**Product**

An automatic, computer-controlled spot welding machine that joins nickel strip to cylindrical cells in battery packs.

**Who needs it and why**

Small and medium pack builders weld by hand today. Weld quality varies with the operator, and one person cannot keep up with orders. They need a machine that one operator loads, starts and leaves to finish the pack.

**What it must do**

- Weld cells 18 to 32 mm in diameter and 65 to 70 mm long, with strip up to 0.2 mm thick. Packs are reached from above only.
- Cover a weld field of at least 360 x 360 mm.
- Take a loaded fixture of up to 35 kg.
- Make one weld point (a pair of spots) every 0.5 s.
- Return to a position within 0.05 mm.
- Let the user set the contact force from 15 to 40 N per electrode.
- Let the operator write and store weld programs while standing at the machine.

**What it must fit**

- Customers' fixtures are 380 to 480 mm wide, up to 380 mm deep, and no taller than the cells.
- Supply is single-phase 220 V, 4 kW at most. Shop air at 0.5 MPa is available.
- The bay is 1.1 m wide, 1.2 m deep and 2.1 m high, with the operator's controls parked.
- Mass is no more than 200 kg. Two people must be able to roll the machine into place and level it.

**Environment and safety**

- Indoor workshop, 10 to 35 °C, with weld spatter and loose strip offcuts.
- The sides and rear are closed, but the work stays visible.
- An emergency stop removes power from both motion and welding, and stays off until reset.

**Business**

- 120 machines a year.
- Works cost of no more than EUR 9,000, with little money for tooling.
- Wearing parts can be changed with hand tools.

## Design

**What moves, and what stays still**

The weld field asks for at least 360 mm of travel in two directions, and I take 400 mm. The fixture weighs 35 kg. I compare three layouts.

A fixed head over an X-Y table needs a table about 600 mm wide for the fixture and its clamp. Even with 360 mm of travel it sweeps 960 mm, or 1,040 mm over two 40 mm posts. That leaves 60 mm of the 1.1 m bay for running clearance, windows, switch and keyboard, and the lower axis must also carry the upper one.

A head that moves in both directions spares the heavy pack, but the thick welding cables must then follow 400 x 400 mm. The beam and the whole X drive must then travel in Y as well.

I split the motion. The table moves in Y and brings the pack to the front for loading. The head moves in X and Z on a fixed gantry. Table and travel take 400 + 400 = 800 mm of depth, which fits a 900 mm square cabinet.

**X and Y drives**

Belts are cheaper, but 0.05 mm under a changing load points to ball screws. A 16 mm screw with 20 mm lead gives 1,000 mm/s at 3,000 rpm. A 400 W servo with 1.27 N m gives 2π x 0.9 x 1.27 / 0.020, about 360 N. The table with its clamp is about 13 kg, so a ramp of 2.5 m/s² needs (35 + 13) x 2.5 = 120 N.

The X screw is the long one, with 716 mm between bearings. With a root of about 13.5 mm and the usual 0.8 factor, simple supports at both ends allow only 9.7 x 10⁷ x 13.5 / 716² = 2,550 rpm. Fixing one end raises this to about 3,980 rpm. So an angular-contact pair holds the motor end, and a bearing that slides in its seat lets the other end grow as the screw warms.

The table rides on two rails in the Y module and a third on a riser 300 mm to the right. With a full-depth fixture, the worst static pitching from needles and fixture comes with the table forward. Two needles at 50 N press 252 mm behind the carriage's middle, and a 380 mm deep fixture has its centre 66 mm behind it: 25 + 23 = 48 N m. If the module's four blocks took it all at 43 mm pitch, each would see 48 / 0.043 / 2 = 560 N, plus about 120 N of weight. Size 15 blocks carry several kilonewtons.

Each module base is an extruded 6063 channel, so trough and side walls come with the bar. The mounting face, rail seats, shoulders and ends are milled. A die for each width is tooling that 120 bases a year can bear. Carriages and bearing supports are milled 6061, with dowels where alignment matters.

**A true bed in a welded cabinet**

The cabinet is 40 x 40 x 1.5 tube with 1.2 mm skins and a 5 mm deck, welded and powder-coated. Welding warps it. Milling a 900 mm square weldment needs a large machine, which the cost aim rules out. I let a separate aluminium bed, 390 x 684 x 14.5 mm, into the deck. It is faced in one set-up and carries all three Y rails. It rests on three lugs, so the cabinet cannot twist it. A foam strip fills the 2 mm joint and keeps spatter and offcuts off the electrics below.

**Gantry and enclosure**

Posts and rails are sawn slot profile, which needs no tooling and takes windows, brackets and ducts anywhere along its slots. The 40 x 80 beam lies flat, stiff fore and aft. Vertical stiffness comes from the 12 x 150 mm plate on edge that carries the X module. With both needles pushing up 100 N at mid-span, it bends 100 x 860³ / (48 x 70,000 x 3.4 x 10⁶), under 0.01 mm. The needles stand in front of the gantry, so its twist comes on top and is to be tested.

The windows are 4 mm blue acrylic. Over 25 °C, 860 mm between holes grows 1.5 mm, so M5 screws pass through 8 mm holes.

**Holding the fixture**

The operator lays the fixture against a rear and a left fence. A guided air cylinder of 25 mm bore pushes from the right with 491 mm² x 0.5 MPa = 245 N, about 220 N after friction. When the table accelerates rearward, only friction holds the pack in Y. Rubber on both faces gives about 2 x 0.7 x 220 = 308 N, against 35 x 2.5 = 88 N. The cylinder's slotted plate bolts to two of three rows of holes and covers the fixture widths.

**Force at the needles**

An air cylinder for Z would be cheaper, but its stops would need resetting for each cell length. I use a servo with a 5 mm lead screw and a holding brake. It could push 1,430 N where about 100 N is needed, so its force is limited to 300 N. A smaller motor would do. Using one motor size and one type of drive on all three axes saves variants and spares, which serves the cost aim.

Motor torque cannot share force between two needles on uneven strip. Each needle therefore hangs on its own two 6 mm hardened pillars in ball bushings, with its own spring and 4 mm of follow-up. The spring has 1.3 mm wire, 8.3 mm mean diameter and 18 coils: 80,000 x 1.3⁴ / (8 x 8.3³ x 18) = 2.8 N/mm. A sensor permits firing after 2 mm. With 1 mm of preload that is 3 x 2.8 = 8 N, plus about 2 N of electrode weight. The M16 x 1 adjuster adds 14 mm before its collar lands, giving about 49 N.

Needles stand 15 mm below their copper clamps. On a 65 mm cell the clamps are 80 mm above the table and clear the 75 mm fences.

**Five thousand amps**

In the cabinet, the welding transformer would need about 1 m more cable each way. At 50 mm² that is 0.0175 x 2,000 / 50 = 0.7 mΩ, or 1.4 V lost at 2,000 A. I put transformer and inverter on an insulating laminate shelf that lies across the beam and a rear cross member. Two cables arch over to terminals on the Z slider. From there short shunts flex only by the 4 mm follow-up. Laminate cheeks and blocks insulate the live copper from the head.

Motor and sensor leads for the head run in a drag chain. A flexible conduit brings air and the fixture sensor's lead to the table.

**Building and servicing it**

Almost everything is sawn, laser-cut, bent, milled or turned. The order is cabinet, bed, Y module and table; then enclosure, doors and the electrical plate, wired on the bench and slid in from the rear. X module, Z drive and head follow, then console, welding source, roof, windows, rear panel and keyboard arm. A needle changes with two screws. To change the Y motor, both side windows must come off, and the low rear cross member must be slackened and slid up its posts.

**Check against the brief**

- Cells: met for length; tips reach 61 to 114 mm above the table. Across, the tips span 6 + 1.5 = 7.5 mm, inside an 18 mm end; whether the positive caps are as wide has to be checked on customers' cells. Welds in 0.2 mm strip: to be tested by pulling samples.
- Weld field: met, 400 x 384 mm over the table, starting 5 mm from the side fence's rubber and 4 mm from the rear fence.
- 35 kg load: met for thrust and guides, and for the clamp at the 2.5 m/s² ramp. Slip in an emergency stop is to be tested. The rubber holds up to 308 / 35 = 8.8 m/s², so the drive's braking must be worked out to stay below that. Bed deflection is to be tested, because the load's centre passes outside the three lugs at both ends of travel.
- 0.5 s a point: to be tested. A 34 mm step takes 2√(0.034 / 2.5) = 0.23 s, and 10 mm of Z each way at least 0.08 s. That leaves 0.19 s for ramps, settling and the pulse. Whether 0.2 mm strip can keep that pace within the limits of cables and supply is to be tested too.
- Repeatability of 0.05 mm: to be tested.
- Force: met by the springs, about 10 to 49 N. What the shunts' stiffness adds is to be tested.
- Programming while standing: met for reach, with a 21.5 inch screen above the opening, centred 1,470 mm up, and a keyboard on a swing arm at 1,040 mm. The software that writes and stores programs isn't in the model yet and must be settled.
- Fixtures: met, 372 to 494 mm wide, with 388 mm of table in front of the rear fence.
- Supply: 4,000 / 220 = 18 A suits the 20 A breaker, but only at a power factor above 4,000 / (220 x 20) = 0.91, which the makers of welding source and drives must confirm. The welding source alone is rated at 4 kW, so schedules must leave room for the drives. To be tested.
- Bay: met, 959 wide, 1,057 deep and 1,894 mm high, keyboard parked.
- Mass: missed. My sum is about 214 kg, without cables and air tubes. Four 100 kg casters and levelling feet still carry it. Two people can roll it, as 5% rolling resistance is 214 x 9.81 x 0.05 = 105 N, and level it with a spanner. Doors and electrical plate are aluminium, which is dearer but saves 6.6 kg against steel. At least 14 kg, plus the weight of cables, air tubes and a light curtain, must still come out of the deck, caster plates and rear panel. Thinner steel in the welded deck and caster plates, and aluminium in the rear panel, may just do it. But these parts weigh only about 34 kg together, so over 40% of that must go, and the thicknesses have to be worked out.
- Closed sides and rear, with a view: met, by clear blue acrylic above the deck and sheet metal below.
- Spatter, offcuts and 10 to 35 °C: to be tested. Covers over the X and Y screws and the foam strip round the bed keep out most of what falls, but the cable hole beside the Y motor would stay open, and the two under the ducts could be reached through the ducts' slots. Once the cables are laid, all three must be packed with flame-retardant sealing putty, which isn't in the parts list yet, because offcuts conduct and 220 V lies below.
- Emergency stop: met in function. It opens the contactors for drives and welding source, and only the reset button restores them. With a single contactor in each branch, one that sticks would leave its branch live. Two more need 90 mm of rail, and only 81 mm is free. So one four-pole contactor is in series with both branches, two poles in each, and the mirror contacts of all three are in the reset loop. Stopping distance is to be tested.
- Wearing parts by hand tools: met for the needles, and for the shunts, with one M6 screw at each end.
- Cost: not costed, so the parts list must be priced against EUR 9,000 before release. Common drives, the small bed, and sawn and laser-cut parts serve it. The two extrusion dies are the main tooling.

Three weak spots remain. The front opening has no guard while the axes move, so it needs a light curtain in the stop circuit. Its place has to be worked out: at the loading end the table stands 20 mm out of the opening, the keyboard tray hangs in front of it, and the beams must lie far enough from the moving parts for these to stop in time. If the table overruns at full speed to the rear, I estimate that it stops 12 mm past the end of its travel, which uses up 12 of the 14 mm between fixture sensor and window. That is too close for an estimate, so the stop must be worked out from the buffers' load curve and then tested. And 5,000 A for 5 ms every 0.5 s is 500 A RMS, too much for 50 mm² cable; at 2,000 A it is 200 A, so full current needs a slower rate. The controller must be programmed to hold the cables to 200 A RMS, which puts 5,000 A pulses of 5 ms at least 5,000² x 0.005 / 200² = 3.1 s apart. It must also slow any program that would take the whole machine past 4 kW; thick strip may then take longer than 0.5 s a point.

The model that follows has neither the light curtain nor the lighter deck, caster plates and rear panel. Both matters hold up release.

design.py (build123d, millimetres) builds the pieces and their assembly, and ends with product, the parts list, where each made piece names the folder of its shop programs. Part 1 of 5:

FILE: design.py
"""Single-sided automatic battery spot welder: a twin-needle head on X and Z over a Y table."""
import math
from collections import defaultdict
from functools import cache, wraps

from build123d import *


# ---- Cabinet
HALF = 450                                   # half the width, and half the depth
TUBE, TUBE_WALL, TUBE_R = 40, 1.5, 3
MID, INNER = HALF - TUBE / 2, HALF - TUBE    # centre line and inner face of legs and posts
SPAN = 2 * INNER
BASE_Z, DECK_Z, DECK_T = 125, 740, 5
LEG_L = DECK_Z - DECK_T - BASE_Z
OPENING_H, OPENING_Z = LEG_L - 2 * TUBE, BASE_Z + LEG_L / 2
SILL_Z, LINTEL_Z = BASE_Z + TUBE, DECK_Z - DECK_T - TUBE
SKIN = 1.2
Y_BED_X, Y_BED_Y, Y_BED_T, Y_BED_GAP, Y_BED_R = (-219, 171), (-363, 321), 14.5, 2, 3   # a faced plate let into the welded deck carries all three Y rails
BEARER_X = (Y_BED_X[0] - Y_BED_GAP - TUBE / 2, Y_BED_X[1] + Y_BED_GAP + TUBE / 2)   # deck bearers beside the Y bed
BED_SEAL_W, BED_SEAL_H, BED_SEAL_DOWN = 3, 5, 0.5   # foam strip in the joint round the Y bed, at its free width
BED_LUG, BED_LUG_L, BED_BOLT_IN = 30, 40, 18
BED_LUGS = [(-1, -200), (-1, 150), (1, -10)]   # side and y: on three points the cabinet cannot twist the bed
PAD_W, PAD_D, PAD_T = 212, 125, 10           # caster plates
CASTER_AT, FOOT_AT = (280, 395), (398, 355)
CASTER_HOLES, WHEEL_D, WHEEL_W, CASTER_TRAIL = (66, 48), 75, 32, 28
FOOT_D, FOOT_H, STEM_TOP = 82, 24, 150
DOOR_GAP, DOOR_DEPTH = 2, 18
DOOR_W, DOOR_H = INNER - TUBE / 2 - 2 * DOOR_GAP, OPENING_H - 2 * DOOR_GAP
DOOR_X = (INNER + TUBE / 2) / 2
PIVOT_X, PIVOT_BACK, PIVOT_FLANGE, DOOR_SWING = 390, 8, 1.1, 139.5   # concealed pivots
LATCH_X, LATCH_CUT, LATCH_SCREWS, SPINDLE_UP = 77, (20, 60), 74, 20
TONGUE_FRONT, TONGUE_BACK = TUBE + 1, TUBE + 4   # the latch tongue turns in behind the mullion
REAR_SCREW_X = (-350, 0, 350)                # rear panel and all on it
FAN_AT, FAN_HOLES, INLET_VENT_AT = (-220, 130), 105, (60, -170)
GLAND_AT = (-370, -200)
MAIN_SWITCH_AT, MAIN_SWITCH_HOLES, MAIN_SWITCH = (40, 200), (48, 48), (60, 60, 62)   # in the left side, 630 above the floor

# ---- Air set, outside on the rear panel: places are from its middle, seen from behind
REGULATOR_AT, REGULATOR_HOLES = (-300, -50), (56, 0)
DUMP_VALVE_AT, VALVE_AT, AIR_AT = (-200, 20), (-200, 110), (-200, 200)
VALVE_HOLES, VALVE_H, VALVE_PORT = (30, 0), 18, 28

# ---- Electrical plate: places are from its middle, seen from the doors
PANEL_Y, PANEL_W, PANEL_T, PANEL_FLANGE = 150, 640, 2, 30
PANEL_FOOT_X, PANEL_SCREW_BACK = (-250, 250), 18
PANEL_HEADROOM, HANGER, HANGER_SCREW, HANGER_WASHER_T = 10, (30, 5, 45), 30, 2   # the plate stands on the floor and is screwed to a hanger under each bearer
DRIVE_AT, DRIVE_HOLES = [(100, 125), (160, 125), (220, 125)], (0, 164)
CONTROLLER_AT, CONTROLLER_HOLES = (-180, 150), (214, 0)
DRIVE_PLUGS, DRIVE_FACE = {"motor": 54, "encoder": 18, "command": -18, "supply": -54}, 142
CONTROLLER_ROWS, CONTROLLER_FACE = 100, 44
DIN_AT, DIN_L, DIN_HOLES, DIN_H, DIN_SHOULDER = (20, -105), 460, (440, 0), 84, 50
DIN_X = {"Breaker": -170, "Earth terminals": -120, "Mains terminals": -67, "Control breaker": -37, "Contactor": 0, "Weld contactor": 45.5,
         "Shared contactor": 91, "Power supply": 146, "Safety relay": 190, "Control terminals": 225}
FILTER_AT, FILTER_HOLES, FILTER_L = (-280, DIN_AT[1]), (68, 0), 90
TRUNK, TRUNK_SLOT, TRUNK_PITCH = 60, 12, 20  # slotted trunking: a run above and below the rail, and an upright one on the right
TRUNK_Y, TRUNK_L, UPRIGHT_X, UPRIGHT_L = (-200, -10), PANEL_W - TRUNK - 2, (PANEL_W - TRUNK) / 2, 420
BOARD_AT, BOARD, BOARD_HOLES, BOARD_LIFT, BOARD_TERMINAL_X = (0, 150), (90, 70, 1.6), (80, 60), 8, 20

# ---- Earth points
PLATE_EARTH, FLOOR_EARTH, REAR_EARTH = (-220, -125), (-60, 60), (-390, -110)
DOOR_EARTH_BACK, CONSOLE_EARTH, GANTRY_EARTH = 10, (320, 16), (340, 1020)

# ---- Enclosure
PROFILE, SLOT_W, SLOT_LIP, CORE_D = 40, 8.2, 3, 6.8
FRONT_Y, ROOF_Z, CONSOLE_RAIL_Z = -350, 1665, 1282
POST_Y, GANTRY_Y, BEAM_Z = FRONT_Y + PROFILE / 2, 242, 1090
LOW_RAIL_Z, TOP_RAIL_Z = DECK_Z + PROFILE / 2, ROOF_Z - PROFILE / 2
SIDE_FROM = FRONT_Y + PROFILE
GANTRY_FRONT, GANTRY_BACK = GANTRY_Y - PROFILE, GANTRY_Y + PROFILE
SILL_BOLT_Y, SHORT_BOLT_Y = (-200, 100), 346   # bolts from under the deck
CORE_BOLT_Y = (POST_Y, GANTRY_Y - PROFILE / 2, GANTRY_Y + PROFILE / 2)
DECK_BOLT_Y = (*CORE_BOLT_Y, *SILL_BOLT_Y, SHORT_BOLT_Y)
BRACKET, BRACKET_T, BRACKET_HOLE = 38, 5, 24
PANE_T, PANE_H, PANE_Z = 4, ROOF_Z - DECK_Z - 15, (ROOF_Z + DECK_Z) / 2
PANE_SCREW_Z, PANE_LAP = (860, 1200, 1540), 15
ROOF_T, ROOF_SCREW_X = 1.5, (-300, 0, 300)
LAMP_AT, LAMP_HOLES = (346, -285), (32, 0)
LIGHT_AT, LIGHT_HOLES = (0, -170), (424, 0)  # work light
DUCT_W, DUCT_D, DUCT_PITCH = 33, 30, 12.5
DUCT_X, REAR_DUCT_Y = INNER - DUCT_W / 2, GANTRY_Y + PROFILE / 2
FRONT_DUCT_L, REAR_DUCT_L, DUCT_SCREW_END = 520, 250, 50
BUSH_D, CONDUIT_AT = 30, (284, -70)
FRONT_WAY, REAR_WAY, DECK_WAY = (DUCT_X, POST_Y), (DUCT_X, REAR_DUCT_Y), (-45, 385)   # cable holes in the deck

# ---- Console: places are from the panel's middle
CONSOLE_W, CONSOLE_H, CONSOLE_D, CONSOLE_T = 818, 320, 32, 1.5
CONSOLE_Z = (CONSOLE_RAIL_Z + TOP_RAIL_Z) / 2
CONSOLE_SCREW_UP = (-135, 135)
SCREEN_W, SCREEN_H, SCREEN_UP = 484, 278, 6.5
SWITCH_X, SWITCH_UP, SWITCH_HOLE = (296, 357), (19.5, -41.5, -102.5), 22.3
USB_UP, USB_CUT, USB_HOLES = 85, (15, 9), (29, 0)
COMPUTER_AT, VESA_75, VESA_100 = (-327.5, 1), (75, 75), (100, 100)
HOUSING_D, HOUSING_SCREW_X = 65, (-300, 300)   # console housing

# ---- Keyboard arm
ARM_PIVOT, ARM_L, ARM_ANGLE, ARM_RISE = (MID, -378, 936), 197, 203, 69
ARM_SCREW_Z, ARM_SWING, TRAY_SWING = (881, 900), (0, 120), (-100, 0)
TRAY_W, TRAY_D, TRAY_T, TRAY_LIP, TRAY_TILT = 460, 180, 3, 14, 7
KEYBOARD_X, KEYBOARD_D, MOUSE_AT = -79, 120, (148, 4)
TRAY_RISE, TRAY_FRONT, TRAY_STUDS, LIP_HOLES = 36, -86, (84, 36), 262

# ---- Linear modules: x runs toward the motor, y across, z up from the mounting face
X_MODULE, Y_MODULE = (790, 115), (635, 135)  # length, width
X_ORIGIN, Y_ORIGIN = (-445, 190, 1038), (-150, -323, DECK_Z)
STROKE, X_BACK = 400, 45                     # travel of X and Y; how far X stands from its left end
END_T, END_H, COVER_T, COVER_INSET, COVER_SCREWS = 12, 62, 3, 15, (42, 68)   # screws 68 apart beside the motor bolts
BED_T, TROUGH_T, TROUGH_W, SIDE_T, SIDE_H = 10, 7, 40, 9, 42
RAIL_INSET, RAIL_PITCH, RAIL_START, RAIL_SINK, RAIL_15, RAIL_12 = 26, 40, 15, 4.5, (15, 10), (12, 8)
RAIL_EDGE = 1.5                              # height of the milled shoulder that each rail is pushed against
SCREW_H, LEAD = 32, 20
CARRIAGE_H, SADDLE_H, EAR_L, EAR_W, EAR_DOWEL = 75, 58, 27, 13, 12
CARRIAGE_L, EAR_PITCH = {X_MODULE: 110, Y_MODULE: 90}, {X_MODULE: 90, Y_MODULE: 76}
NUT_SINK, NUT_SINK_D = {X_MODULE: 0, Y_MODULE: 16}, 49   # the Y nut's flange and screw heads lie under the carriage's face
BLOCK_PITCH, BLOCK_H, BLOCK_HOLES, BLOCK_SCREW_H = 43, 16, (20, 25), 47.5   # MGN15C
# Past either end of Y the limit trips at 1 mm. The buffers touch at 8 in front, and at 3 at the rear, where they stop the table short of the window.
BUFFER_D, BUFFER_L, BUFFER_GAP, BUFFER_AT = 16, 20, 8, [(-30, 47), (30, 47)]
LONG_BUFFER_L = 30                           # at the X motor's end, where nut and screw heads stand 15 proud
REAR_BUFFER_D, REAR_BUFFER_L = 20, 25        # at the Y motor's end
BASE_SCREW_GAP, FLAG_HOLES, FLAG_H, SENSOR_HOLES, SENSOR_H = 26, 16, 52, 19, 16
DRIVE_L, SHOULDER, PAIR_W, PAIR_D = 77, 4.2, 16, 28   # inner face of the bearing support to motor flange; the 7001 pair
PAIR_TOP = SHOULDER + PAIR_W                 # 0.2 proud of its seat, so that the retainer preloads the pair
END_FLOAT, END_BEARING_D, END_BEARING_W, END_RELIEF_D = 1, 26, 8, 20   # the 6000 bearing slides in its seat as the screw warms
SUPPORT_T, SUPPORT_W, SUPPORT_SCREWS, SUPPORT_DOWELS = 20, 90, 74, 52
END_DOWEL_H, END_DOWEL_DEPTH = 19.5, 8
END_NOTCH, END_SPARE_H = (64, 2.5), 46       # the end plate's relieved foot, and its holes for side guards
RETAINER_D, RETAINER_T, RETAINER_PCD = 44, 4, 36
COUPLING_AT, COUPLING_SCREWS, SHAFT_END = 33, [(10.5, 5), (10.5, 25)], 46
MOTOR, MOTOR_PILOT, MOTOR_PCD, MOTOR_FLANGE = 60, 50, 70, 7
MOTOR_L, Z_MOTOR_L, MOTOR_PLUG = 95, 125, 38
NUT_D, NUT_L, NUT_PCD, NUT_FLANGE, NUT_ANGLES = 28, 47, 38, 10, (0, 45, 135, 180)   # DIN 69051 form B
Y_HOME = END_T + BUFFER_L + BUFFER_GAP + CARRIAGE_L[Y_MODULE] / 2

# ---- Gantry
BEAM_PLATE_T, BEAM_PLATE_Z = GANTRY_FRONT - X_ORIGIN[1], (964, 1114)
BEAM_BOLT_Z, BEAM_BOLT_X = (982, 1098), (-250, 0, 250)
CHAIN_TRAY_X, CHAIN_TRAY_W, CHAIN_TRAY_T, CHAIN_TRAY_SCREW_X = (-62, 248), 50, 6, (-30, 93, 216)
CHAIN_Y, CHAIN_W, CHAIN_H, CHAIN_PITCH, CHAIN_BEND_X = 172, 38, 36, 34, 50
CHAIN_TURN, CHAIN_MOST, CHAIN_LINKS, CHAIN_RUN = 36, 39, 12, 4   # degrees a link as laid and at its stop; links that pass the bend, and that never do
CHAIN_R = CHAIN_PITCH / 2 / math.sin(math.radians(CHAIN_TURN / 2))
CHAIN_WALL, CHAIN_EYE, CHAIN_PIN, CHAIN_PLAY, CHAIN_BAR = 5, 24, 14, 0.2, 20
CHAIN_FIXED_X, CHAIN_HOLES = -54, 24
CHAIN_Z = BEAM_PLATE_Z[1] + CHAIN_TRAY_T + CHAIN_H / 2 + CHAIN_R
SHELF_T, SHELF_Z, SHELF_SCREW_X, SHELF_HOLE = 8, BEAM_Z + PROFILE / 2, (-320, 320), (-30, 330)
SOURCE_Y, SOURCE_D, SOURCE_H, SOURCE_FOOT = 323, 230, 250, 10   # depth and height
TRANSFORMER, INVERTER, SOURCE_CAP = (-228, 356), (198, 416), 16   # middle and width of each; their end caps
SOURCE_TOP = SHELF_Z + SHELF_T + SOURCE_FOOT + SOURCE_H
OUTPUT_X, OUTPUT_Y, OUTPUT_UP = (45, 160), -89, 14              # the transformer's output bars
CABLE_BAR_Z = 1460                           # a cross member above the transformer holds the welding cables
WELD_CABLE_D, CLEAT, CLEAT_HOLES, CLEAT_EAR = 14, (38, 16, 15), (28, 0), 3

# ---- Table
TABLE_X, TABLE_Y, TABLE_T, TOP_T = (-350, 250), (-370, 30), 10, 3
TABLE_Z = DECK_Z + CARRIAGE_H
TOP_Z = TABLE_Z + TABLE_T + TOP_T
FENCE_H, FENCE_T, FENCE_SINK = 75, 12, 46
REAR_FENCE_X, REAR_FENCE_SCREW_X, REAR_FENCE_HOLE_X = (-302, 198), (-280, -120, 50, 165), (-160, 20, 180)
SIDE_FENCE_Y, SIDE_FENCE_SCREW_Y = (-233, 17), (-208, -108, -8)
REAR_FENCE_DOWEL_X, SIDE_FENCE_DOWEL_Y = (-255, 140), (-188, -28)
EYE_X, EYE_UP, EYE_W, EYE_H, EYE_HOLES = -197, 25, 18, 38, 30
SUPPORT_X, RISER_Y, RISER_W, RISER_H, SUPPORT_RAIL_L = 150, (-361, 319), 40, 18, 665
SPACER_Y, SPACER_L, SPACER_BLOCKS, SPACER_SCREWS = -190, 180, 136, 70
SLIDE_X, SLIDE_Y, SLIDE_W, SLIDE_T = (174, 324), -138, 126, 10   # the cylinder plate
SLIDE_SLOTS, SLIDE_HOLE_X = 108, (154, 196, 238)   # on two of three rows of holes the clamp takes fixtures 372 to 494 wide
SPACER_RELIEF = 3                            # under the tip of the inner row's front screw
PUSHER_X, PUSHER_T, PUSHER_L, PUSHER_HOLES = 148, 10, 150, 44
FACING_T = 1                                 # grey rubber on the pusher and the side fence
CYLINDER_X, CYLINDER, CYLINDER_HOLES, CLAMP_STROKE = 203, (48, 93, 42), (24, 34), 10
CYLINDER_BORE, CYLINDER_PORTS = 25, (22, 30, 12)   # ports: apart, behind the middle, high
HOLDER_AT, HOLDER_HOLES, HOLDER_EYE = (238, -40), (0, 24), (38, 2)   # on the table; the eye lies right of the screws and above them
TUBE_LOOP = (260, -175, TOP_Z + 94)          # the air tubes' slack lets the cylinder slide in to the narrowest fixture

# ---- Z drive and head: x is from the head's middle, y and z are the machine's
HEAD_X = -287
X_HOME = HEAD_X - X_ORIGIN[0]
HEAD_PLATE_T, HEAD_PLATE_Y = 10, X_ORIGIN[1] - CARRIAGE_H - 10
Z_AXIS_Y, Z_HOUSING_Z, Z_HOUSING_W, Z_LEAD, Z_SCREW_L = 70, 1078, 86, 5, 190
Z_RANGE = (-28, 25)                          # the tips come down to 61 above the table, and fire on a 65 mm cell at -26
Z_HOUSING_SCREWS, Z_HOUSING_DOWELS = [(x, z) for x in (-36, 36) for z in (24, 69)], [(-36, 46), (36, 46)]
Z_RAIL_X, Z_RAIL_Z, Z_RAIL_L, Z_RAIL_HOLES = 27, 947.5, 115, (7.5, 32.5, 57.5, 82.5, 107.5)   # MGN12
Z_BLOCK_Z, Z_BLOCK_H, Z_BLOCK_HOLES = 1005, 13, (20, 20)
SLIDER_W, SLIDER_Z, SLIDER_SINK = 90, (982, 1048), 26
Z_BUFFER_L, Z_BUFFER_X, Z_BUFFER_Y, Z_OVERRUN = 4, 29, (86, 66), 3   # y under and over the slider
Z_STOP_W, Z_STOP_H, Z_STOP_Y, Z_STOP_WEB, Z_STOP_SCREWS = 74, 15, 79, 12, 22
Z_STOP_Z = SLIDER_Z[0] + Z_RANGE[0] - Z_OVERRUN - Z_BUFFER_L - Z_STOP_H
Z_NUT_D, Z_NUT_L, Z_NUT_PCD, Z_NUT_FLANGE = 24, 21, 32, 10
CHEEK_T, CHEEK_Y, CHEEK_Z = 8, (39, 102), (995, 1140)   # the cheeks ride on the slider, so the shunts flex only by the follow-up
CHEEK_SCREWS, CHEEK_CLEAT_Z = [(48, 1036), (84, 1036), (66, 1005)], 1128
CHEEK_FACE = SLIDER_W / 2 + CHEEK_T
Z_SENSORS, Z_SENSOR_GAP = [(92, Z_HOUSING_Z - trip) for trip in (20, Z_RANGE[0] - 1)], 0.5   # home and lower limit pass the housing's lower edge
TERMINAL_Y, TERMINAL_Z, TERMINAL, TERMINAL_LUGS, TERMINAL_SCREWS = 65, 1072, (30, 44, 8), (-7, 24), (9, 18)
TERMINAL_SINK = 3.5                          # keeps the live screw heads off the Z housing
LUG_T, LUG_L, LUG_LIFT, LUG_WASHER_T, SHUNT_LEAN = 3, 22, 7, 1.5, (45, 80)
CHAIN_BRACKET_X, CHAIN_BRACKET_SCREWS, CHAIN_END_X = (-45, 15), [(-22, 1140), (4, 1140)], -30
BODY_W, BODY_Y, BODY_Z = 70, (7, 39), (973, 1067)
POCKET_W, POCKET_BACK, POCKET_Z = 64, 33, (1010, 1050)
BODY_SCREWS, COVER_SCREW_Z = [(x, z) for x in (-12.5, 12.5) for z in (1027, 1043)], 1005
PILLAR_X, PILLAR_Y, PILLAR_D, BUSHING_D, BUSHING_L, FOLLOW_UP = (8, 22.5), 22, 6, 12, 35, 4
YOKE_T, FORCE_SENSOR_AT, FORCE_SENSOR_L, HOME_SENSOR_L, SET_SCREW_Z = 8, (6, 14.5), 50, 16, 1060
BUSHING_SEAT = BUSHING_D + 0.02              # the bushings are bonded against a shoulder, so nothing squeezes their sleeves
BODY_DOWELS = [(-26, 1035), (26, 1035)]
ADJUSTER_Z, STEM_D, STEM_L, COLLAR_D, KNOB_D, KNOB_L, ADJUSTER_TRAVEL = 1055, 16, 46, 19, 23, 27, 14
COLLAR_AT = BODY_Z[1] - ADJUSTER_Z + ADJUSTER_TRAVEL    # the stem's collar lands on the body at 50 N
RELIEF_D, STEM_THREAD = 14.6, COLLAR_AT - 2
SPRING_BORE, SPRING_SEAT, SPRING_D, SPRING_WIRE, SPRING_COILS, SPRING_FREE = 10.5, 25, 9.6, 1.3, 18, 63
SPRING_Z = POCKET_Z[0] + YOKE_T
SPRING_L = ADJUSTER_Z + SPRING_SEAT - SPRING_Z          # 2.8 N/mm: with its own weight a needle fires at 10 N as drawn, at 50 N screwed in
SENSOR_GAP = 0.5
FORCE_SENSOR_Z = SPRING_Z + FOLLOW_UP + SENSOR_GAP      # set by its thread to switch after 2 mm of follow-up
INSULATOR_T, INSULATOR_SINK, PILLAR_SOCKET = 12, 4.5, 4
PILLAR_Z = BODY_Z[0] - FOLLOW_UP - PILLAR_SOCKET
PILLAR_L = POCKET_Z[0] - PILLAR_Z
CLAMP_Z, CLAMP_W, CLAMP_Y, CLAMP_SCREWS = PILLAR_Z + PILLAR_SOCKET - INSULATOR_T, 42, (9, 34), [(31, 16), (31, 28)]
NEEDLE_X, NEEDLE_Y, NEEDLE_D, NEEDLE_L, TIP_D, TIP_L, TIP_Z = 3, 14, 3, 36, 1.5, 5, 917
POLE_GAP, SLIT_W, SLIT_DEPTH, PINCH_X, PINCH_DOWN = 2, 0.8, 20, 8, (12, 20)
CLAMP_H = 25                                 # at the bottom of Z the clamps still pass over the fences

# ---- Threads: pitch, clearance hole, counterbore
PITCH = {3: 0.5, 4: 0.7, 5: 0.8, 6: 1, 8: 1.25, 16: 2}
CLEAR = {3: 3.4, 4: 4.5, 5: 5.5, 6: 6.6, 8: 9}
SINK = {3: 6.5, 4: 8, 5: 10, 6: 11, 8: 15}
DOWEL_TIGHT, DOWEL_SLIP, DOWEL_PROUD = 3.98, 4.03, 6   # ISO 2338 4 m6: pressed into one piece, it slips into the next
NEAR_ZONE, FAR_ZONE = 0.025, 0.075           # position of dowel holes in small pieces, and in long ones

X, Y, Z = Vector(1, 0, 0), Vector(0, 1, 0), Vector(0, 0, 1)
SIDES = (-1, 1)
CUT = Mode.SUBTRACT
STEEL, SHEET, ALU, EXTRUDED, ALU_SHEET, LAMINATE = "mild steel S235", "steel DC01", "aluminium 6061-T6", "aluminium 6063-T6", "aluminium 5052-H32", "phenolic laminate"
PAINT, SILVER, BLACK, BLUE = "#dcdddc paint", "aluminium", "#242424 anodised", "#0a78d2 clear"

PIECES, THREADS, REAMED, DOWEL_HOLES = {}, [], [], {}


# ================================================================ Features

def piece(name, **entry):
    """Enters a piece in the parts list; a bought one also lists the threads that its function draws."""
    def enter(function):
        PIECES[name] = entry

        @cache
        @wraps(function)
        def build():
            THREADS.clear()
            REAMED.clear()
            part = function()
            if REAMED:
                DOWEL_HOLES[name] = list(REAMED)
            if THREADS and ("grams" in entry or "threads" in entry):
                entry["threads"] = list(THREADS)
            return part
        return build
    return enter


def made(name, material, finish, **more):
    return piece(name, folder=name.lower().replace(" ", "_"), material=material, finish=finish, **more)


def bought(name, sold_as, finish, grams, **more):
    return piece(name, bought=sold_as, finish=finish, grams=grams, **more)


def about(size, middle=0):
    return middle - size / 2, middle + size / 2


def grid(pitch, at=(0, 0), z=0):
    """The corners of a rectangle; two points if one pitch is 0."""
    return [(x, y, z) for x in sorted(set(about(pitch[0], at[0]))) for y in sorted(set(about(pitch[1], at[1])))]


def ring(pcd, z=0, angles=(45, 135, 225, 315)):
    return [(pcd / 2 * math.cos(math.radians(a)), pcd / 2 * math.sin(math.radians(a)), z) for a in angles]


def both_sides(half):
    """An outline from its right half."""
    return [*half, *[(-u, v) for u, v in reversed(half)]]


def block(x, y, z, mode=Mode.ADD):
    with Locations((min(x), min(y), min(z))):
        Box(abs(x[1] - x[0]), abs(y[1] - y[0]), abs(z[1] - z[0]), align=Align.MIN, mode=mode)


def pad(u, v, w, radius, mode=Mode.ADD, plane=Plane.XY):
    """A rectangle with round corners on a plane, extruded from w[0] to w[1]."""
    with BuildSketch(plane.offset(w[0])) as sketch:
        with Locations((sum(u) / 2, sum(v) / 2)):
            RectangleRounded(abs(u[1] - u[0]), abs(v[1] - v[0]), radius)
    extrude(sketch.sketch, w[1] - w[0], dir=plane.z_dir, mode=mode)


def prism(outline, w, mode=Mode.ADD, plane=Plane.XY, radius=0):
    with BuildSketch(plane.offset(w[0])) as sketch:
        with BuildLine():
            Polyline(*outline, close=True)
        make_face()
        if radius:
            fillet(sketch.vertices(), radius)
    extrude(sketch.sketch, w[1] - w[0], dir=plane.z_dir, mode=mode)


def slots(length, width, points, w, plane=Plane.XY, angle=0):
    with BuildSketch(plane.offset(w[0])) as sketch:
        with Locations(*points):
            SlotOverall(length, width, rotation=angle)
    extrude(sketch.sketch, w[1] - w[0], dir=plane.z_dir, mode=CUT)


def turned(outline, mode=Mode.ADD, at=Location()):
    """An outline of (radius, z), revolved about z."""
    with BuildSketch(Plane.XZ) as sketch:
        with BuildLine():
            Polyline(*outline, close=True)
        make_face()
    add(at * revolve(sketch.sketch, Axis.Z, mode=Mode.PRIVATE), mode=mode)


def rods(d, points, way, length, mode=Mode.ADD):
    with Locations(*[Plane(origin=p, z_dir=way).location for p in points]):
        Cylinder(d / 2, length, align=(Align.CENTER, Align.CENTER, Align.MIN), mode=mode)


def drilled(d, points, way, depth):
    rods(d, points, way, depth, CUT)


def thread(d, start, way, length, male=False, pitch=None):
    THREADS.append({"male": male, "d": d, "pitch": pitch or PITCH[d], "from": list(start), "to": list(Vector(start) + way * length)})


def tapped(d, points, way, depth, blind=False, pitch=None):
    """Threads at their major diameter; the tap drill of a blind one goes three pitches deeper."""
    drilled(d, points, way, depth)
    if blind:
        drilled(round(d - PITCH[d], 1), points, way, depth + 3 * PITCH[d])
    for point in points:
        thread(d, point, way, depth, pitch=pitch)


def counterbored(d, points, way, sink, depth):
    drilled(CLEAR[d], points, way, depth)
    drilled(SINK[d], points, way, sink)


def reamed(d, points, way, depth=None, zone=NEAR_ZONE):
    """Dowel holes; without a depth they are blind, and the drill goes 1 deeper than the reamer."""
    drilled(d, points, way, depth or DOWEL_PROUD + 1)
    if not depth:
        drilled(3.8, points, way, DOWEL_PROUD + 2)
    REAMED.extend({"at": list(Vector(point) + way * 3), "d": d, "size": "H7", "position": zone} for point in points)


def drill_point(d, points, way):
    with Locations(*[Plane(origin=p, z_dir=way).location for p in points]):
        Cone(d / 2, 0, 0.3 * d, align=(Align.CENTER, Align.CENTER, Align.MIN), mode=CUT)


def lead_in(d, points, way, size=0.5):
    """A 45 degree chamfer at the mouth of a hole."""
    with Locations(*[Plane(origin=p, z_dir=way).location for p in points]):
        Cone(d / 2 + size, d / 2, size, align=(Align.CENTER, Align.CENTER, Align.MIN), mode=CUT)


def folded(path, t, w, plane):
    """Sheet of thickness t on the left of a path with square corners, bent at an inside radius of t."""
    path = [Vector(p) for p in path]
    left = [Z.cross(b - a).normalized() * t for a, b in zip(path, path[1:])]
    other = [path[0] + left[0], *[p + a + b for p, a, b in zip(path[1:], left, left[1:])], path[-1] + left[-1]]
    with BuildSketch(plane.offset(w[0])) as sketch:
        with BuildLine():
            Polyline(*path, *reversed(other), close=True)
        make_face()
        for p, q, a, b in zip(path[1:], other[1:], left, left[1:]):
            outside, inside = (p, q) if a.cross(b).Z > 0 else (q, p)
            fillet(sketch.vertices().sort_by_distance(inside)[0], t)
            fillet(sketch.vertices().sort_by_distance(outside)[0], 2 * t)
    extrude(sketch.sketch, w[1] - w[0], dir=plane.z_dir)


def pan(w, h, depth, t):
    """A face on z = 0 with four flanges toward +z, and reliefs at its corners."""
    for across, along, plane in ((w, h, Plane.XZ), (h, w, Plane.YZ)):
        folded([(-across / 2, depth), (-across / 2, 0), (across / 2, 0), (across / 2, depth)], t, about(along - 5 * t), plane)


def square_tube(length):
    pad(about(TUBE), about(TUBE), about(length), TUBE_R, plane=Plane.YZ)
    pad(about(TUBE - 2 * TUBE_WALL), about(TUBE - 2 * TUBE_WALL), about(length), TUBE_R - TUBE_WALL, CUT, Plane.YZ)


def slot_section(cells=1):
    """The 40 x 40 or 40 x 80 section with 8 mm slots; its long side lies along y."""
    face, lip = PROFILE / 2, PROFILE / 2 - SLOT_LIP
    slot = both_sides([(4.5, 6), (10, 11.5), (10, lip), (SLOT_W / 2, lip), (SLOT_W / 2, face)])
    cores = sorted(set(about(PROFILE * (cells - 1))))
    with BuildSketch() as section:
        RectangleRounded(PROFILE, PROFILE * cells, 2)
        with Locations(*[Location((0, y), a) for y in cores for a in (90, 270)], Location((0, cores[-1]), 0), Location((0, cores[0]), 180)):
            Polygon(*slot, align=None, mode=CUT)
        with GridLocations(PROFILE - 10, PROFILE * cells - 10, 2, 2):
            RectangleRounded(6.5, 6.5, 1, mode=CUT)
        with Locations(*[(0, y) for y in cores]):
            Circle(CORE_D / 2, mode=CUT)
        if cells == 2:
            Polygon(*both_sides([(4.5, -14), (10.3, -8.2), (18, -8.2), (18, 8.2), (10.3, 8.2), (4.5, 14)]), align=None, mode=CUT)
    return section.sketch


def slot_profile(length, cells=1, tapped_ends=0, key_holes=()):
    """Along z from 0. Key holes along x reach the end screws of the rails that butt on it."""
    extrude(slot_section(cells), length, dir=Z)
    cores = sorted(set(about(PROFILE * (cells - 1))))
    for z, way in ((0, Z), (length, -Z))[:tapped_ends]:
        tapped(8, [(0, y, z) for y in cores], way, 20)
    if key_holes:
        drilled(7, [(-PROFILE / 2, y, z - DECK_Z) for y in cores for z in key_holes], X, PROFILE)


# ================================================================ Frames and shared hole patterns

def facing_front(x, y, z):
    """x to the right, y up, z toward the operator."""
    return Pos(x, y, z) * Rot(90, 0, 0)


def frame_at(origin, z_dir, x_dir=None):
    return Plane(origin=origin, x_dir=x_dir, z_dir=z_dir).location


def moved(place, points):
    return [tuple((place * Pos(p)).position) for p in points]


X_FRAME, Y_FRAME = frame_at(X_ORIGIN, -Y, X), frame_at(Y_ORIGIN, Z, Y)
PANEL_FRAME, CONSOLE_FRAME, REAR_FRAME = facing_front(0, PANEL_Y, OPENING_Z), facing_front(0, FRONT_Y, CONSOLE_Z), facing_front(0, HALF, OPENING_Z)
AIR_FRAME = REAR_FRAME * Pos(0, 0, -SKIN) * Rot(0, 180, 0)
MAIN_SWITCH_FRAME = frame_at((TUBE_R - HALF, 0, OPENING_Z), X, Y) * Pos(MAIN_SWITCH_AT)   # z points into the cabinet
RISER_FRAME = frame_at((SUPPORT_X, RISER_Y[0], DECK_Z), Z, Y)
ARM_FRAME = Pos(ARM_PIVOT) * Rot(0, 0, ARM_ANGLE)
SWIVEL_FRAME = Pos((ARM_FRAME * Pos(ARM_L, 0, ARM_RISE)).position)
TRAY_ON_SWIVEL = Pos(0, 0, TRAY_RISE) * Rot(TRAY_TILT, 0, 0)
EARTHS = {   # a lug lies on z = 0, and its barrel points to -y
    "plate": PANEL_FRAME * Pos(PLATE_EARTH),
    "floor": Pos(*FLOOR_EARTH, SILL_Z + SKIN),
    "rear panel": REAR_FRAME * Pos(REAR_EARTH) * Rot(0, 0, 180),
    "console": Pos(CONSOLE_EARTH[0], FRONT_Y + CONSOLE_EARTH[1], CONSOLE_Z - CONSOLE_H / 2 + CONSOLE_T) * Rot(0, 0, 180),
    "gantry": frame_at((GANTRY_EARTH[0], GANTRY_FRONT, GANTRY_EARTH[1]), Y, -Z),
    **{f"{side} door": frame_at((s * (DOOR_X + DOOR_W / 2 - SKIN), DOOR_EARTH_BACK - HALF, OPENING_Z), X * -s, Y * -s) for s, side in zip(SIDES, ("left", "right"))},
}
SUPPORT_RAIL_START = 6
RISER_SCREWS = [(SUPPORT_RAIL_START + 32.5 + 200 * k, 0, RISER_H) for k in range(4)]
RISER_DOWELS = [(70, 0, 0), (610, 0, 0)]
TRUNKS = [*[("Trunking", Pos(-PANEL_W / 2, y), TRUNK_L) for y in TRUNK_Y], ("Upright trunking", Pos(UPRIGHT_X, TRUNK_Y[0] - TRUNK / 2) * Rot(0, 0, 90), UPRIGHT_L)]


def device_screws(z=0):
    devices = [(DRIVE_HOLES, at) for at in DRIVE_AT] + [(CONTROLLER_HOLES, CONTROLLER_AT), (FILTER_HOLES, FILTER_AT), (DIN_HOLES, DIN_AT)]
    return [point for holes, at in devices for point in grid(holes, at, z)] + [point for _, place, length in TRUNKS for point in moved(place, trunk_screws(length, z))]


def trunk_screws(length, z):
    return grid((length - 2 * DUCT_SCREW_END, 0), (length / 2, 0), z)


def air_screws(z=0):
    return grid(REGULATOR_HOLES, REGULATOR_AT, z) + grid(VALVE_HOLES, DUMP_VALVE_AT, z) + grid(VALVE_HOLES, VALVE_AT, z)


def bed_bolts(z):
    return [(BEARER_X[s > 0] - s * (TUBE / 2 + BED_BOLT_IN), y, z) for s, y in BED_LUGS]


def rail_length(module):
    return module[0] - DRIVE_L - RAIL_START - 3


def rail_holes(length, every=1):
    """A size 15 rail has holes at 40 mm; every other one is screwed."""
    count = int((length - 15) // RAIL_PITCH) + 1
    return [(length - (count - 1) * RAIL_PITCH) / 2 + k * RAIL_PITCH for k in range(0, count, every)]


def rail_lines(module):
    return about(module[1] - 2 * RAIL_INSET)


def base_screws(module, z=0):
    first, last = END_T + 28, module[0] - DRIVE_L - 23
    return [(round(first + (last - first) * k / 3), y, z) for k in range(4) for y in about(BASE_SCREW_GAP)]


def base_dowels(module):
    return [(END_T + 58, 0, 0), (module[0] - DRIVE_L - 53, 0, 0)]


def end_dowels(module):
    return [(y, END_DOWEL_H) for y in about(module[1] - SIDE_T)]


def end_screws(module):
    return [(y, z) for y in about(module[1] - SIDE_T) for z in (6, 33)]


def cover_screws(module, z):
    return grid((0, COVER_SCREWS[0]), (END_T / 2, 0), z) + grid((0, COVER_SCREWS[1]), (module[0] - END_T / 2, 0), z)


def ear_holes(module, at=0, z=CARRIAGE_H):
    return grid((EAR_PITCH[module], module[1] - EAR_W), (at, 0), z)


def ear_dowels(module, at=0, z=CARRIAGE_H):
    return [(at + s * (EAR_PITCH[module] / 2 - EAR_DOWEL), s * (module[1] - EAR_W) / 2, z) for s in SIDES]


def block_screws(module, z):
    return [p for x in about(BLOCK_PITCH) for y in rail_lines(module) for p in grid(BLOCK_HOLES, (x, y), z)]


def sensor_places(module):
    """Limit, home and limit sensor along the base, and the side that they are on."""
    start, side = (X_HOME - X_BACK, 1) if module == X_MODULE else (Y_HOME, -1)
    return (start - 14, start + 14, start + STROKE + 14), side


def source_feet(case, z=0):
    return [(x, y, z) for x in about(case[1] - 60) for y in (-85, 70)]


def fence_screws(z):
    return [(x, TABLE_Y[1] - FENCE_T / 2, z) for x in REAR_FENCE_SCREW_X], [(TABLE_X[0] + FENCE_T / 2, y, z) for y in SIDE_FENCE_SCREW_Y]


def fence_dowels(z):
    return [(x, TABLE_Y[1] - FENCE_T / 2, z) for x in REAR_FENCE_DOWEL_X] + [(TABLE_X[0] + FENCE_T / 2, y, z) for y in SIDE_FENCE_DOWEL_Y]


def slide_screws(z, rows=SLIDE_HOLE_X[1:]):
    return [(x, y, z) for x in rows for y in about(SLIDE_SLOTS, SLIDE_Y)]


def table_screws(z):
    return [(x, y, z) for x, y, _ in moved(Y_FRAME, ear_holes(Y_MODULE, Y_HOME))] + grid((0, SPACER_SCREWS), (SUPPORT_X, SPACER_Y), z)


# ================================================================ Cabinet

@made("Leg", STEEL, PAINT)
def make_leg():
    with BuildPart() as p:
        square_tube(LEG_L)
    return p.part


@made("Bottom side tube", STEEL, PAINT)
def make_bottom_side_tube():
    with BuildPart() as p:
        square_tube(SPAN)
    return p.part


@made("Front tube", STEEL, PAINT)
def make_front_tube():
    with BuildPart() as p:
        square_tube(SPAN)
        drilled(6, grid((2 * PIVOT_X, 0), (0, PIVOT_BACK - TUBE / 2), TUBE / 2), -Z, TUBE_WALL)   # pivot bushes
    return p.part


@made("Rear tube", STEEL, PAINT)
def make_rear_tube():
    with BuildPart() as p:
        square_tube(SPAN)
        drilled(3.3, [(x, TUBE / 2, 0) for x in REAR_SCREW_X], -Y, TUBE_WALL)
    return p.part


@made("Top side tube", STEEL, PAINT)
def make_top_side_tube():
    with BuildPart() as p:
        square_tube(SPAN)
        drilled(10, [(y, 0, TUBE / 2) for y in DECK_BOLT_Y], -Z, TUBE_WALL)
        drilled(18, [(y, 0, -TUBE / 2) for y in DECK_BOLT_Y], Z, TUBE_WALL)   # way in for the enclosure's bolts
    return p.part


@made("Deck bearer", STEEL, PAINT)
def make_deck_bearer():
    with BuildPart() as p:
        square_tube(SPAN)
        drilled(6, [(0, 0, -TUBE / 2)], Z, TUBE_WALL)   # vent
    return p.part


@made("Bed lug", STEEL, PAINT)
def make_bed_lug():
    """The origin is on its top, at the bolt; it is welded on at -x."""
    with BuildPart() as p:
        block((-BED_BOLT_IN, BED_LUG - BED_BOLT_IN), about(BED_LUG_L), (-BED_LUG, 0))
        tapped(8, [(0, 0, 0)], -Z, 14, blind=True)
    return p.part


@made("Plate hanger", STEEL, PAINT)
def make_plate_hanger():
    with BuildPart() as p:
        block(about(HANGER[0]), (-HANGER[1], 0), (-HANGER[2], 0))
        tapped(5, [(0, 0, -HANGER_SCREW)], -Y, HANGER[1])
    return p.part


@made("Mullion", STEEL, PAINT)
def make_mullion():
    with BuildPart() as p:
        square_tube(OPENING_H)
    return p.part


@made("Door stop", STEEL, PAINT)
def make_door_stop():
    with BuildPart() as p:
        block(about(80), about(10), about(10))
    return p.part


@made("Caster plate", STEEL, PAINT)
def make_caster_plate():
    """The origin is the cabinet's corner."""
    with BuildPart() as p:
        pad((0, PAD_W), (0, PAD_D), about(PAD_T), TUBE_R)
        tapped(6, grid(CASTER_HOLES, (HALF - CASTER_AT[0], HALF - CASTER_AT[1]), PAD_T / 2), -Z, PAD_T)
        tapped(16, [(HALF - FOOT_AT[0], HALF - FOOT_AT[1], PAD_T / 2)], -Z, PAD_T)
        drilled(12, [(TUBE / 2, TUBE / 2, PAD_T / 2)], -Z, PAD_T)   # vents the leg
    return p.part


@made("Deck", STEEL, PAINT)
def make_deck():
    with BuildPart() as p:
        pad((-HALF, HALF), (-HALF, HALF), (-DECK_T, 0), TUBE_R)
        drilled(CLEAR[8], [(s * MID, y, 0) for s in SIDES for y in DECK_BOLT_Y], -Z, DECK_T)
        pad(*[(low - Y_BED_GAP, high + Y_BED_GAP) for low, high in (Y_BED_X, Y_BED_Y)], (-DECK_T, 0), Y_BED_R, CUT)
        drilled(BUSH_D, [(*way, 0) for way in (FRONT_WAY, REAR_WAY, DECK_WAY)], -Z, DECK_T)
        drilled(20.5, [(*CONDUIT_AT, 0)], -Z, DECK_T)
    return p.part


@made("Y bed", ALU, PAINT)
def make_y_bed():
    """Faced and reamed in one set-up; the seats of the module and the riser stay bare."""
    on_bed = lambda module, riser: [(x, y, 0) for x, y, _ in moved(Y_FRAME, module) + moved(RISER_FRAME, riser)]
    with BuildPart() as p:
        pad(Y_BED_X, Y_BED_Y, (-Y_BED_T, 0), Y_BED_R)
        counterbored(8, bed_bolts(0), -Z, 8.5, Y_BED_T)
        tapped(5, on_bed(base_screws(Y_MODULE), RISER_SCREWS), -Z, Y_BED_T)
        reamed(DOWEL_TIGHT, on_bed(base_dowels(Y_MODULE), RISER_DOWELS), -Z, zone=FAR_ZONE)
    return p.part


@made("Left side skin", SHEET, PAINT)
def make_left_side_skin():
    with BuildPart() as p:
        block(about(SPAN), about(OPENING_H), (0, SKIN))
        drilled(12, [MAIN_SWITCH_AT], Z, SKIN)
        drilled(CLEAR[4], grid(MAIN_SWITCH_HOLES, MAIN_SWITCH_AT), Z, SKIN)
    return p.part


@made("Side skin", SHEET, PAINT)
def make_side_skin():
    with BuildPart() as p:
        block(about(SPAN), about(OPENING_H), (0, SKIN))
    return p.part


@made("Floor sheet", SHEET, PAINT)
def make_floor_sheet():
    lap, leg, mullion = INNER + 12, INNER - 3, TUBE / 2 + 3
    with BuildPart() as p:
        prism(both_sides([(mullion, -leg), (mullion, -lap), (leg, -lap), (leg, -leg), (lap, -leg), (lap, leg), (leg, leg), (leg, lap)]), (0, SKIN), radius=2)
        drilled(3.3, [(x, PANEL_Y + PANEL_SCREW_BACK, 0) for x in PANEL_FOOT_X], Z, SKIN)
        drilled(4, [(*FLOOR_EARTH, 0)], Z, SKIN)   # M4 earth stud
    return p.part


@made("Rear panel", SHEET, PAINT)
def make_rear_panel():
    with BuildPart() as p:
        pad(about(2 * HALF - 20), about(LEG_L - 16), (-SKIN, 0), 4)
        drilled(5.5, [(x, y, 0) for x in REAR_SCREW_X for y in about(LEG_L - TUBE)], -Z, SKIN)
        drilled(CLEAR[4], grid((FAN_HOLES, FAN_HOLES), FAN_AT), -Z, SKIN)
        for x, y in (FAN_AT, INLET_VENT_AT):
            slots(44, 5, [(x + s * 24, y + 9 * k) for s in SIDES for k in range(-5, 6)], (-SKIN, 0))
        drilled(20.5, [(*GLAND_AT, 0), (-AIR_AT[0], AIR_AT[1], 0)], -Z, SKIN)
        drilled(5.4, [(-x, y, 0) for x, y, _ in air_screws()], -Z, SKIN)   # M4 clinch nuts
        drilled(4, [(*REAR_EARTH, 0)], -Z, SKIN)   # M4 earth stud
    return p.part


@made("Door", ALU_SHEET, PAINT)
def make_door():
    """The left door; turned upside down it is the right one."""
    latch = DOOR_X - LATCH_X
    with BuildPart() as p:
        pan(DOOR_W, DOOR_H, DOOR_DEPTH, SKIN)
        pad(about(LATCH_CUT[0], latch), about(LATCH_CUT[1]), (0, SKIN), 1, CUT)
        drilled(CLEAR[3], grid((0, LATCH_SCREWS), (latch, 0)), Z, SKIN)
        drilled(6.4, [(DOOR_X - PIVOT_X, -DOOR_H / 2, PIVOT_BACK)], Y, DOOR_H)   # M5 clinch nuts
        drilled(4, [(-DOOR_W / 2, 0, DOOR_EARTH_BACK)], X, SKIN)   # M4 earth stud
    return p.part


@made("Electrical plate", ALU_SHEET, SILVER)
def make_electrical_plate():
    top, bottom = OPENING_H / 2 - PANEL_HEADROOM, SKIN - OPENING_H / 2
    with BuildPart() as p:
        folded([(top, -PANEL_FLANGE), (top, 0), (bottom, 0), (bottom, -PANEL_FLANGE)], PANEL_T, about(PANEL_W), Plane.YZ)
        drilled(9, [(x, OPENING_H / 2 - HANGER_SCREW, 0) for x in BEARER_X], -Z, PANEL_T)   # 2 of play all round for the welded hangers
        drilled(5.5, [(x, bottom, -PANEL_SCREW_BACK) for x in PANEL_FOOT_X], Y, PANEL_T)
        drilled(5.4, device_screws(), -Z, PANEL_T)   # M4 clinch nuts
        drilled(4.2, grid(BOARD_HOLES, BOARD_AT), -Z, PANEL_T)   # M3 standoffs
        drilled(4, [(*PLATE_EARTH, 0)], -Z, PANEL_T)   # M4 earth stud
    return p.part


@made("Relay board", "FR4", "green plastic")
def make_relay_board():   # releases the Z brake and fires the welder
    with BuildPart() as p:
        block(about(BOARD[0]), about(BOARD[1]), (0, BOARD[2]))
        drilled(3.2, grid(BOARD_HOLES), Z, BOARD[2])
    return p.part


# ================================================================ Enclosure and console

@made("Front post", EXTRUDED, SILVER)
def make_front_post():
    with BuildPart() as p:
        slot_profile(ROOF_Z - DECK_Z, tapped_ends=1, key_holes=(CONSOLE_RAIL_Z, TOP_RAIL_Z))
    return p.part


@made("Rear post", EXTRUDED, SILVER)
def make_rear_post():
    with BuildPart() as p:
        slot_profile(ROOF_Z - DECK_Z, key_holes=(LOW_RAIL_Z, BEAM_Z, TOP_RAIL_Z))
    return p.part


@made("Gantry post", EXTRUDED, SILVER)
def make_gantry_post():
    with BuildPart() as p:
        slot_profile(ROOF_Z - PROFILE - DECK_Z, cells=2, tapped_ends=1, key_holes=(BEAM_Z, CABLE_BAR_Z))
    return p.part


@made("Gantry beam", EXTRUDED, SILVER)
def make_gantry_beam():
    with BuildPart() as p:
        slot_profile(SPAN, cells=2, tapped_ends=2)
    return p.part


@made("Cross member", EXTRUDED, SILVER)
def make_cross_member():
    with BuildPart() as p:
        slot_profile(SPAN, tapped_ends=2)
    return p.part


@made("Top side member", EXTRUDED, SILVER)
def make_top_side_member():
    with BuildPart() as p:
        slot_profile(INNER - SIDE_FROM)
    return p.part


@made("Long sill", EXTRUDED, SILVER)
def make_long_sill():
    with BuildPart() as p:
        slot_profile(GANTRY_FRONT - SIDE_FROM)
    return p.part


@made("Short sill", EXTRUDED, SILVER)
def make_short_sill():
    with BuildPart() as p:
        slot_profile(INNER - GANTRY_BACK)
    return p.part


def pane(between):
    """Its holes are wide, so that the acrylic can grow."""
    pad(about(between + 2 * PANE_LAP), about(PANE_H), (0, PANE_T), 4)
    drilled(8, [(x, z - PANE_Z, 0) for x in about(between) for z in PANE_SCREW_Z], Z, PANE_T)


@made("Side window", "acrylic", BLUE)
def make_side_window():
    with BuildPart() as p:
        pane(MID - POST_Y)
    return p.part


@made("Rear window", "acrylic", BLUE)
def make_rear_window():
    with BuildPart() as p:
        pane(2 * MID)
    return p.part


@made("Roof", ALU_SHEET, PAINT)
def make_roof():
    edge, post = HALF - 6, INNER - 2
    with BuildPart() as p:
        prism(both_sides([(post, FRONT_Y + 6), (post, SIDE_FROM + 2), (edge, SIDE_FROM + 2), (edge, post), (post, post), (post, edge)]), (0, ROOF_T), radius=2)
        drilled(6.5, [(x, y, 0) for x in ROOF_SCREW_X for y in (POST_Y, MID)], Z, ROOF_T)
        drilled(CLEAR[4], grid(LAMP_HOLES, LAMP_AT) + grid(LIGHT_HOLES, LIGHT_AT), Z, ROOF_T)
        drilled(13, [(*LAMP_AT, 0)], Z, ROOF_T)
    return p.part


@made("Console panel", SHEET, PAINT)
def make_console_panel():
    """x to the right, y down, z into the console."""
    with BuildPart() as p:
        pan(CONSOLE_W, CONSOLE_H, CONSOLE_D, CONSOLE_T)
        pad(about(SCREEN_W), about(SCREEN_H, -SCREEN_UP), (0, CONSOLE_T), 1, CUT)
        drilled(SWITCH_HOLE, [(x, -up, 0) for x in SWITCH_X for up in SWITCH_UP], Z, CONSOLE_T)   # IEC 60947-5-1, 22 mm
        for x in SWITCH_X:
            pad(about(USB_CUT[0], x), about(USB_CUT[1], -USB_UP), (0, CONSOLE_T), 1, CUT)
            drilled(CLEAR[3], grid(USB_HOLES, (x, -USB_UP)), Z, CONSOLE_T)
        drilled(CLEAR[4], grid(VESA_75, (COMPUTER_AT[0], -COMPUTER_AT[1])), Z, CONSOLE_T)   # VESA 75
        drilled(6, [(-CONSOLE_W / 2, up, PROFILE / 2) for up in CONSOLE_SCREW_UP], X, CONSOLE_W)
        drilled(4, [(CONSOLE_EARTH[0], CONSOLE_H / 2, CONSOLE_EARTH[1])], -Y, CONSOLE_T)   # M4 earth stud
    return p.part


@made("Console housing", ALU_SHEET, PAINT)
def make_console_housing():
    rails = TOP_RAIL_Z - CONSOLE_RAIL_Z
    brim, crown = rails / 2 + 12, CONSOLE_H / 2
    with BuildPart() as p:
        folded([(brim, -PROFILE), (crown, -PROFILE), (crown, -HOUSING_D), (-crown, -HOUSING_D), (-crown, -PROFILE), (-brim, -PROFILE)], CONSOLE_T, about(SPAN - 80), Plane.YZ)
        drilled(6.5, [(x, y, -PROFILE) for x in HOUSING_SCREW_X for y in about(rails)], -Z, CONSOLE_T)
        drilled(CLEAR[4], grid(VESA_100, (0, SCREEN_UP), -HOUSING_D), -Z, CONSOLE_T)   # VESA 100
        slots(70, 5, [(COMPUTER_AT[0] + 10, 12 * k) for k in range(-4, 5)], (-HOUSING_D - CONSOLE_T, -HOUSING_D))
    return p.part

@made("Keyboard tray", ALU_SHEET, "#b9b7b0 paint")
def make_keyboard_tray():
    rear = TRAY_FRONT + TRAY_D - TRAY_T   # turned down as a stiffener
    with BuildPart() as p:
        folded([(TRAY_FRONT, TRAY_LIP), (TRAY_FRONT, 0), (rear, 0), (rear, TRAY_T - TRAY_LIP)], TRAY_T, about(TRAY_W), Plane.YZ)
        drilled(4, grid(TRAY_STUDS), Z, TRAY_T)   # flush M4 studs
        drilled(CLEAR[4], [(x, TRAY_FRONT, 9) for x in about(LIP_HOLES)], Y, TRAY_T)
    return p.part


# ================================================================ Gantry

@made("Beam plate", ALU, SILVER)
def make_beam_plate():
    """x to the right, y up from the X screw, z toward the operator."""
    level = X_ORIGIN[2]
    low, high = (z - level for z in BEAM_PLATE_Z)
    with BuildPart() as p:
        pad(about(2 * HALF - 6), (low, high), (-BEAM_PLATE_T, 0), 3)
        counterbored(6, [(s * MID, z - level, 0) for s in SIDES for z in BEAM_BOLT_Z] + [(x, BEAM_Z - level, 0) for x in BEAM_BOLT_X], -Z, 6.5, BEAM_PLATE_T)
        tapped(5, [(X_ORIGIN[0] + x, y, 0) for x, y, _ in base_screws(X_MODULE)], -Z, BEAM_PLATE_T)
        reamed(DOWEL_TIGHT, moved(Pos(X_ORIGIN[0], 0), base_dowels(X_MODULE)), -Z, zone=FAR_ZONE)
        tapped(4, [(x, high, -BEAM_PLATE_T / 2) for x in CHAIN_TRAY_SCREW_X], -Y, 8, blind=True)
        tapped(4, [(GANTRY_EARTH[0], GANTRY_EARTH[1] - level, 0)], -Z, BEAM_PLATE_T)   # earth screw
    return p.part


@made("Chain tray", ALU, SILVER)
def make_chain_tray():
    with BuildPart() as p:
        block(CHAIN_TRAY_X, (-CHAIN_TRAY_W, 0), (0, CHAIN_TRAY_T))
        drilled(CLEAR[4], [(x, -BEAM_PLATE_T / 2, 0) for x in CHAIN_TRAY_SCREW_X], Z, CHAIN_TRAY_T)
        tapped(4, grid((0, CHAIN_HOLES), (CHAIN_FIXED_X, CHAIN_Y - GANTRY_FRONT)), Z, CHAIN_TRAY_T)
    return p.part


@made("Source shelf", LAMINATE, "#3a3430 plastic")
def make_source_shelf():   # insulates the welding source from the frame
    with BuildPart() as p:
        pad(about(SPAN - 4), (GANTRY_FRONT + 2 - SOURCE_Y, HALF - 2 - SOURCE_Y), (0, SHELF_T), 4)
        drilled(7, [(x, y - SOURCE_Y, 0) for x in SHELF_SCREW_X for y in (CORE_BOLT_Y[1], MID)], Z, SHELF_T)
        drilled(7, [(case[0] + x, y, 0) for case in (TRANSFORMER, INVERTER) for x, y, _ in source_feet(case) if y > 0], Z, SHELF_T)
        pad(about(36, SHELF_HOLE[0]), about(80, SHELF_HOLE[1] - SOURCE_Y), (0, SHELF_T), 8, CUT)
    return p.part


# ================================================================ Linear modules

def base_section(module, under=0):
    """As extruded, before the rail seats are milled; under is stock on the mounting face."""
    edge, ledge = module[1] / 2, BED_T + RAIL_EDGE
    return both_sides([(edge, -under), (edge, SIDE_H), (edge - SIDE_T, SIDE_H), (edge - SIDE_T, ledge), (TROUGH_W / 2, ledge), (TROUGH_W / 2, TROUGH_T)])


def seat_edge(module):
    """One edge of the milled face that rails and bearing support stand on: the rail's shoulder, which widens where the support needs it."""
    shoulder, wide, support = rail_lines(module)[1] + RAIL_15[0] / 2, SUPPORT_W / 2 + 1, module[0] - DRIVE_L
    return [(0, shoulder), (module[0], shoulder)] if shoulder > wide else [(0, shoulder), (support - 30, shoulder), (support - 3, wide), (module[0], wide)]


def cover_section(module):
    edge = module[1] / 2 - COVER_INSET
    return both_sides([(edge, 0), (edge, 1), (edge - 2, COVER_T)])


def module_base(module):
    length, width = module
    support = length - DRIVE_L
    sensors, side = sensor_places(module)
    prism(base_section(module), (END_T, length - END_T), plane=Plane.YZ)
    prism([*seat_edge(module), *[(x, -y) for x, y in reversed(seat_edge(module))]], (BED_T, SIDE_H), CUT)
    drilled(CLEAR[5], base_screws(module), Z, TROUGH_T)
    reamed(DOWEL_SLIP, base_dowels(module), Z, TROUGH_T, FAR_ZONE)
    tapped(3, [(RAIL_START + x, y, 0) for x in rail_holes(rail_length(module), 2) for y in rail_lines(module)], Z, BED_T)
    tapped(5, grid((0, SUPPORT_SCREWS), (support + SUPPORT_T / 2, 0)), Z, BED_T)
    reamed(DOWEL_TIGHT, grid((0, SUPPORT_DOWELS), (support + SUPPORT_T / 2, 0)), Z, BED_T, FAR_ZONE)
    for x, way in ((END_T, X), (length - END_T, -X)):
        tapped(4, [(x, y, z) for y, z in end_screws(module)], way, 10, blind=True)
        reamed(DOWEL_TIGHT, [(x, y, z) for y, z in end_dowels(module)], way, END_DOWEL_DEPTH, FAR_ZONE)
        drill_point(DOWEL_TIGHT, [Vector(x, y, z) + way * END_DOWEL_DEPTH for y, z in end_dowels(module)], way)
    tapped(3, [(x, side * width / 2, SENSOR_H) for at in sensors for x in about(SENSOR_HOLES, at)], Y * -side, SIDE_T)


def module_cover(module):
    prism(cover_section(module), (0, module[0]), plane=Plane.YZ)
    drilled(CLEAR[4], cover_screws(module, 0), Z, COVER_T)


def end_blank(module, cover_pitch):
    """x across the module, y up, z along the screw from the outer face."""
    edge = module[1] / 2
    prism(both_sides([(edge, 0), (edge, END_H - 10), (edge - EAR_W, END_H)]), (0, END_T))
    drilled(CLEAR[4], [(x, y, 0) for x, y in end_screws(module)], Z, END_T)
    reamed(DOWEL_SLIP, [(x, y, 0) for x, y in end_dowels(module)], Z, END_T)
    tapped(4, [(x, END_H, END_T / 2) for x in about(cover_pitch)], -Y, 6.5, blind=True)
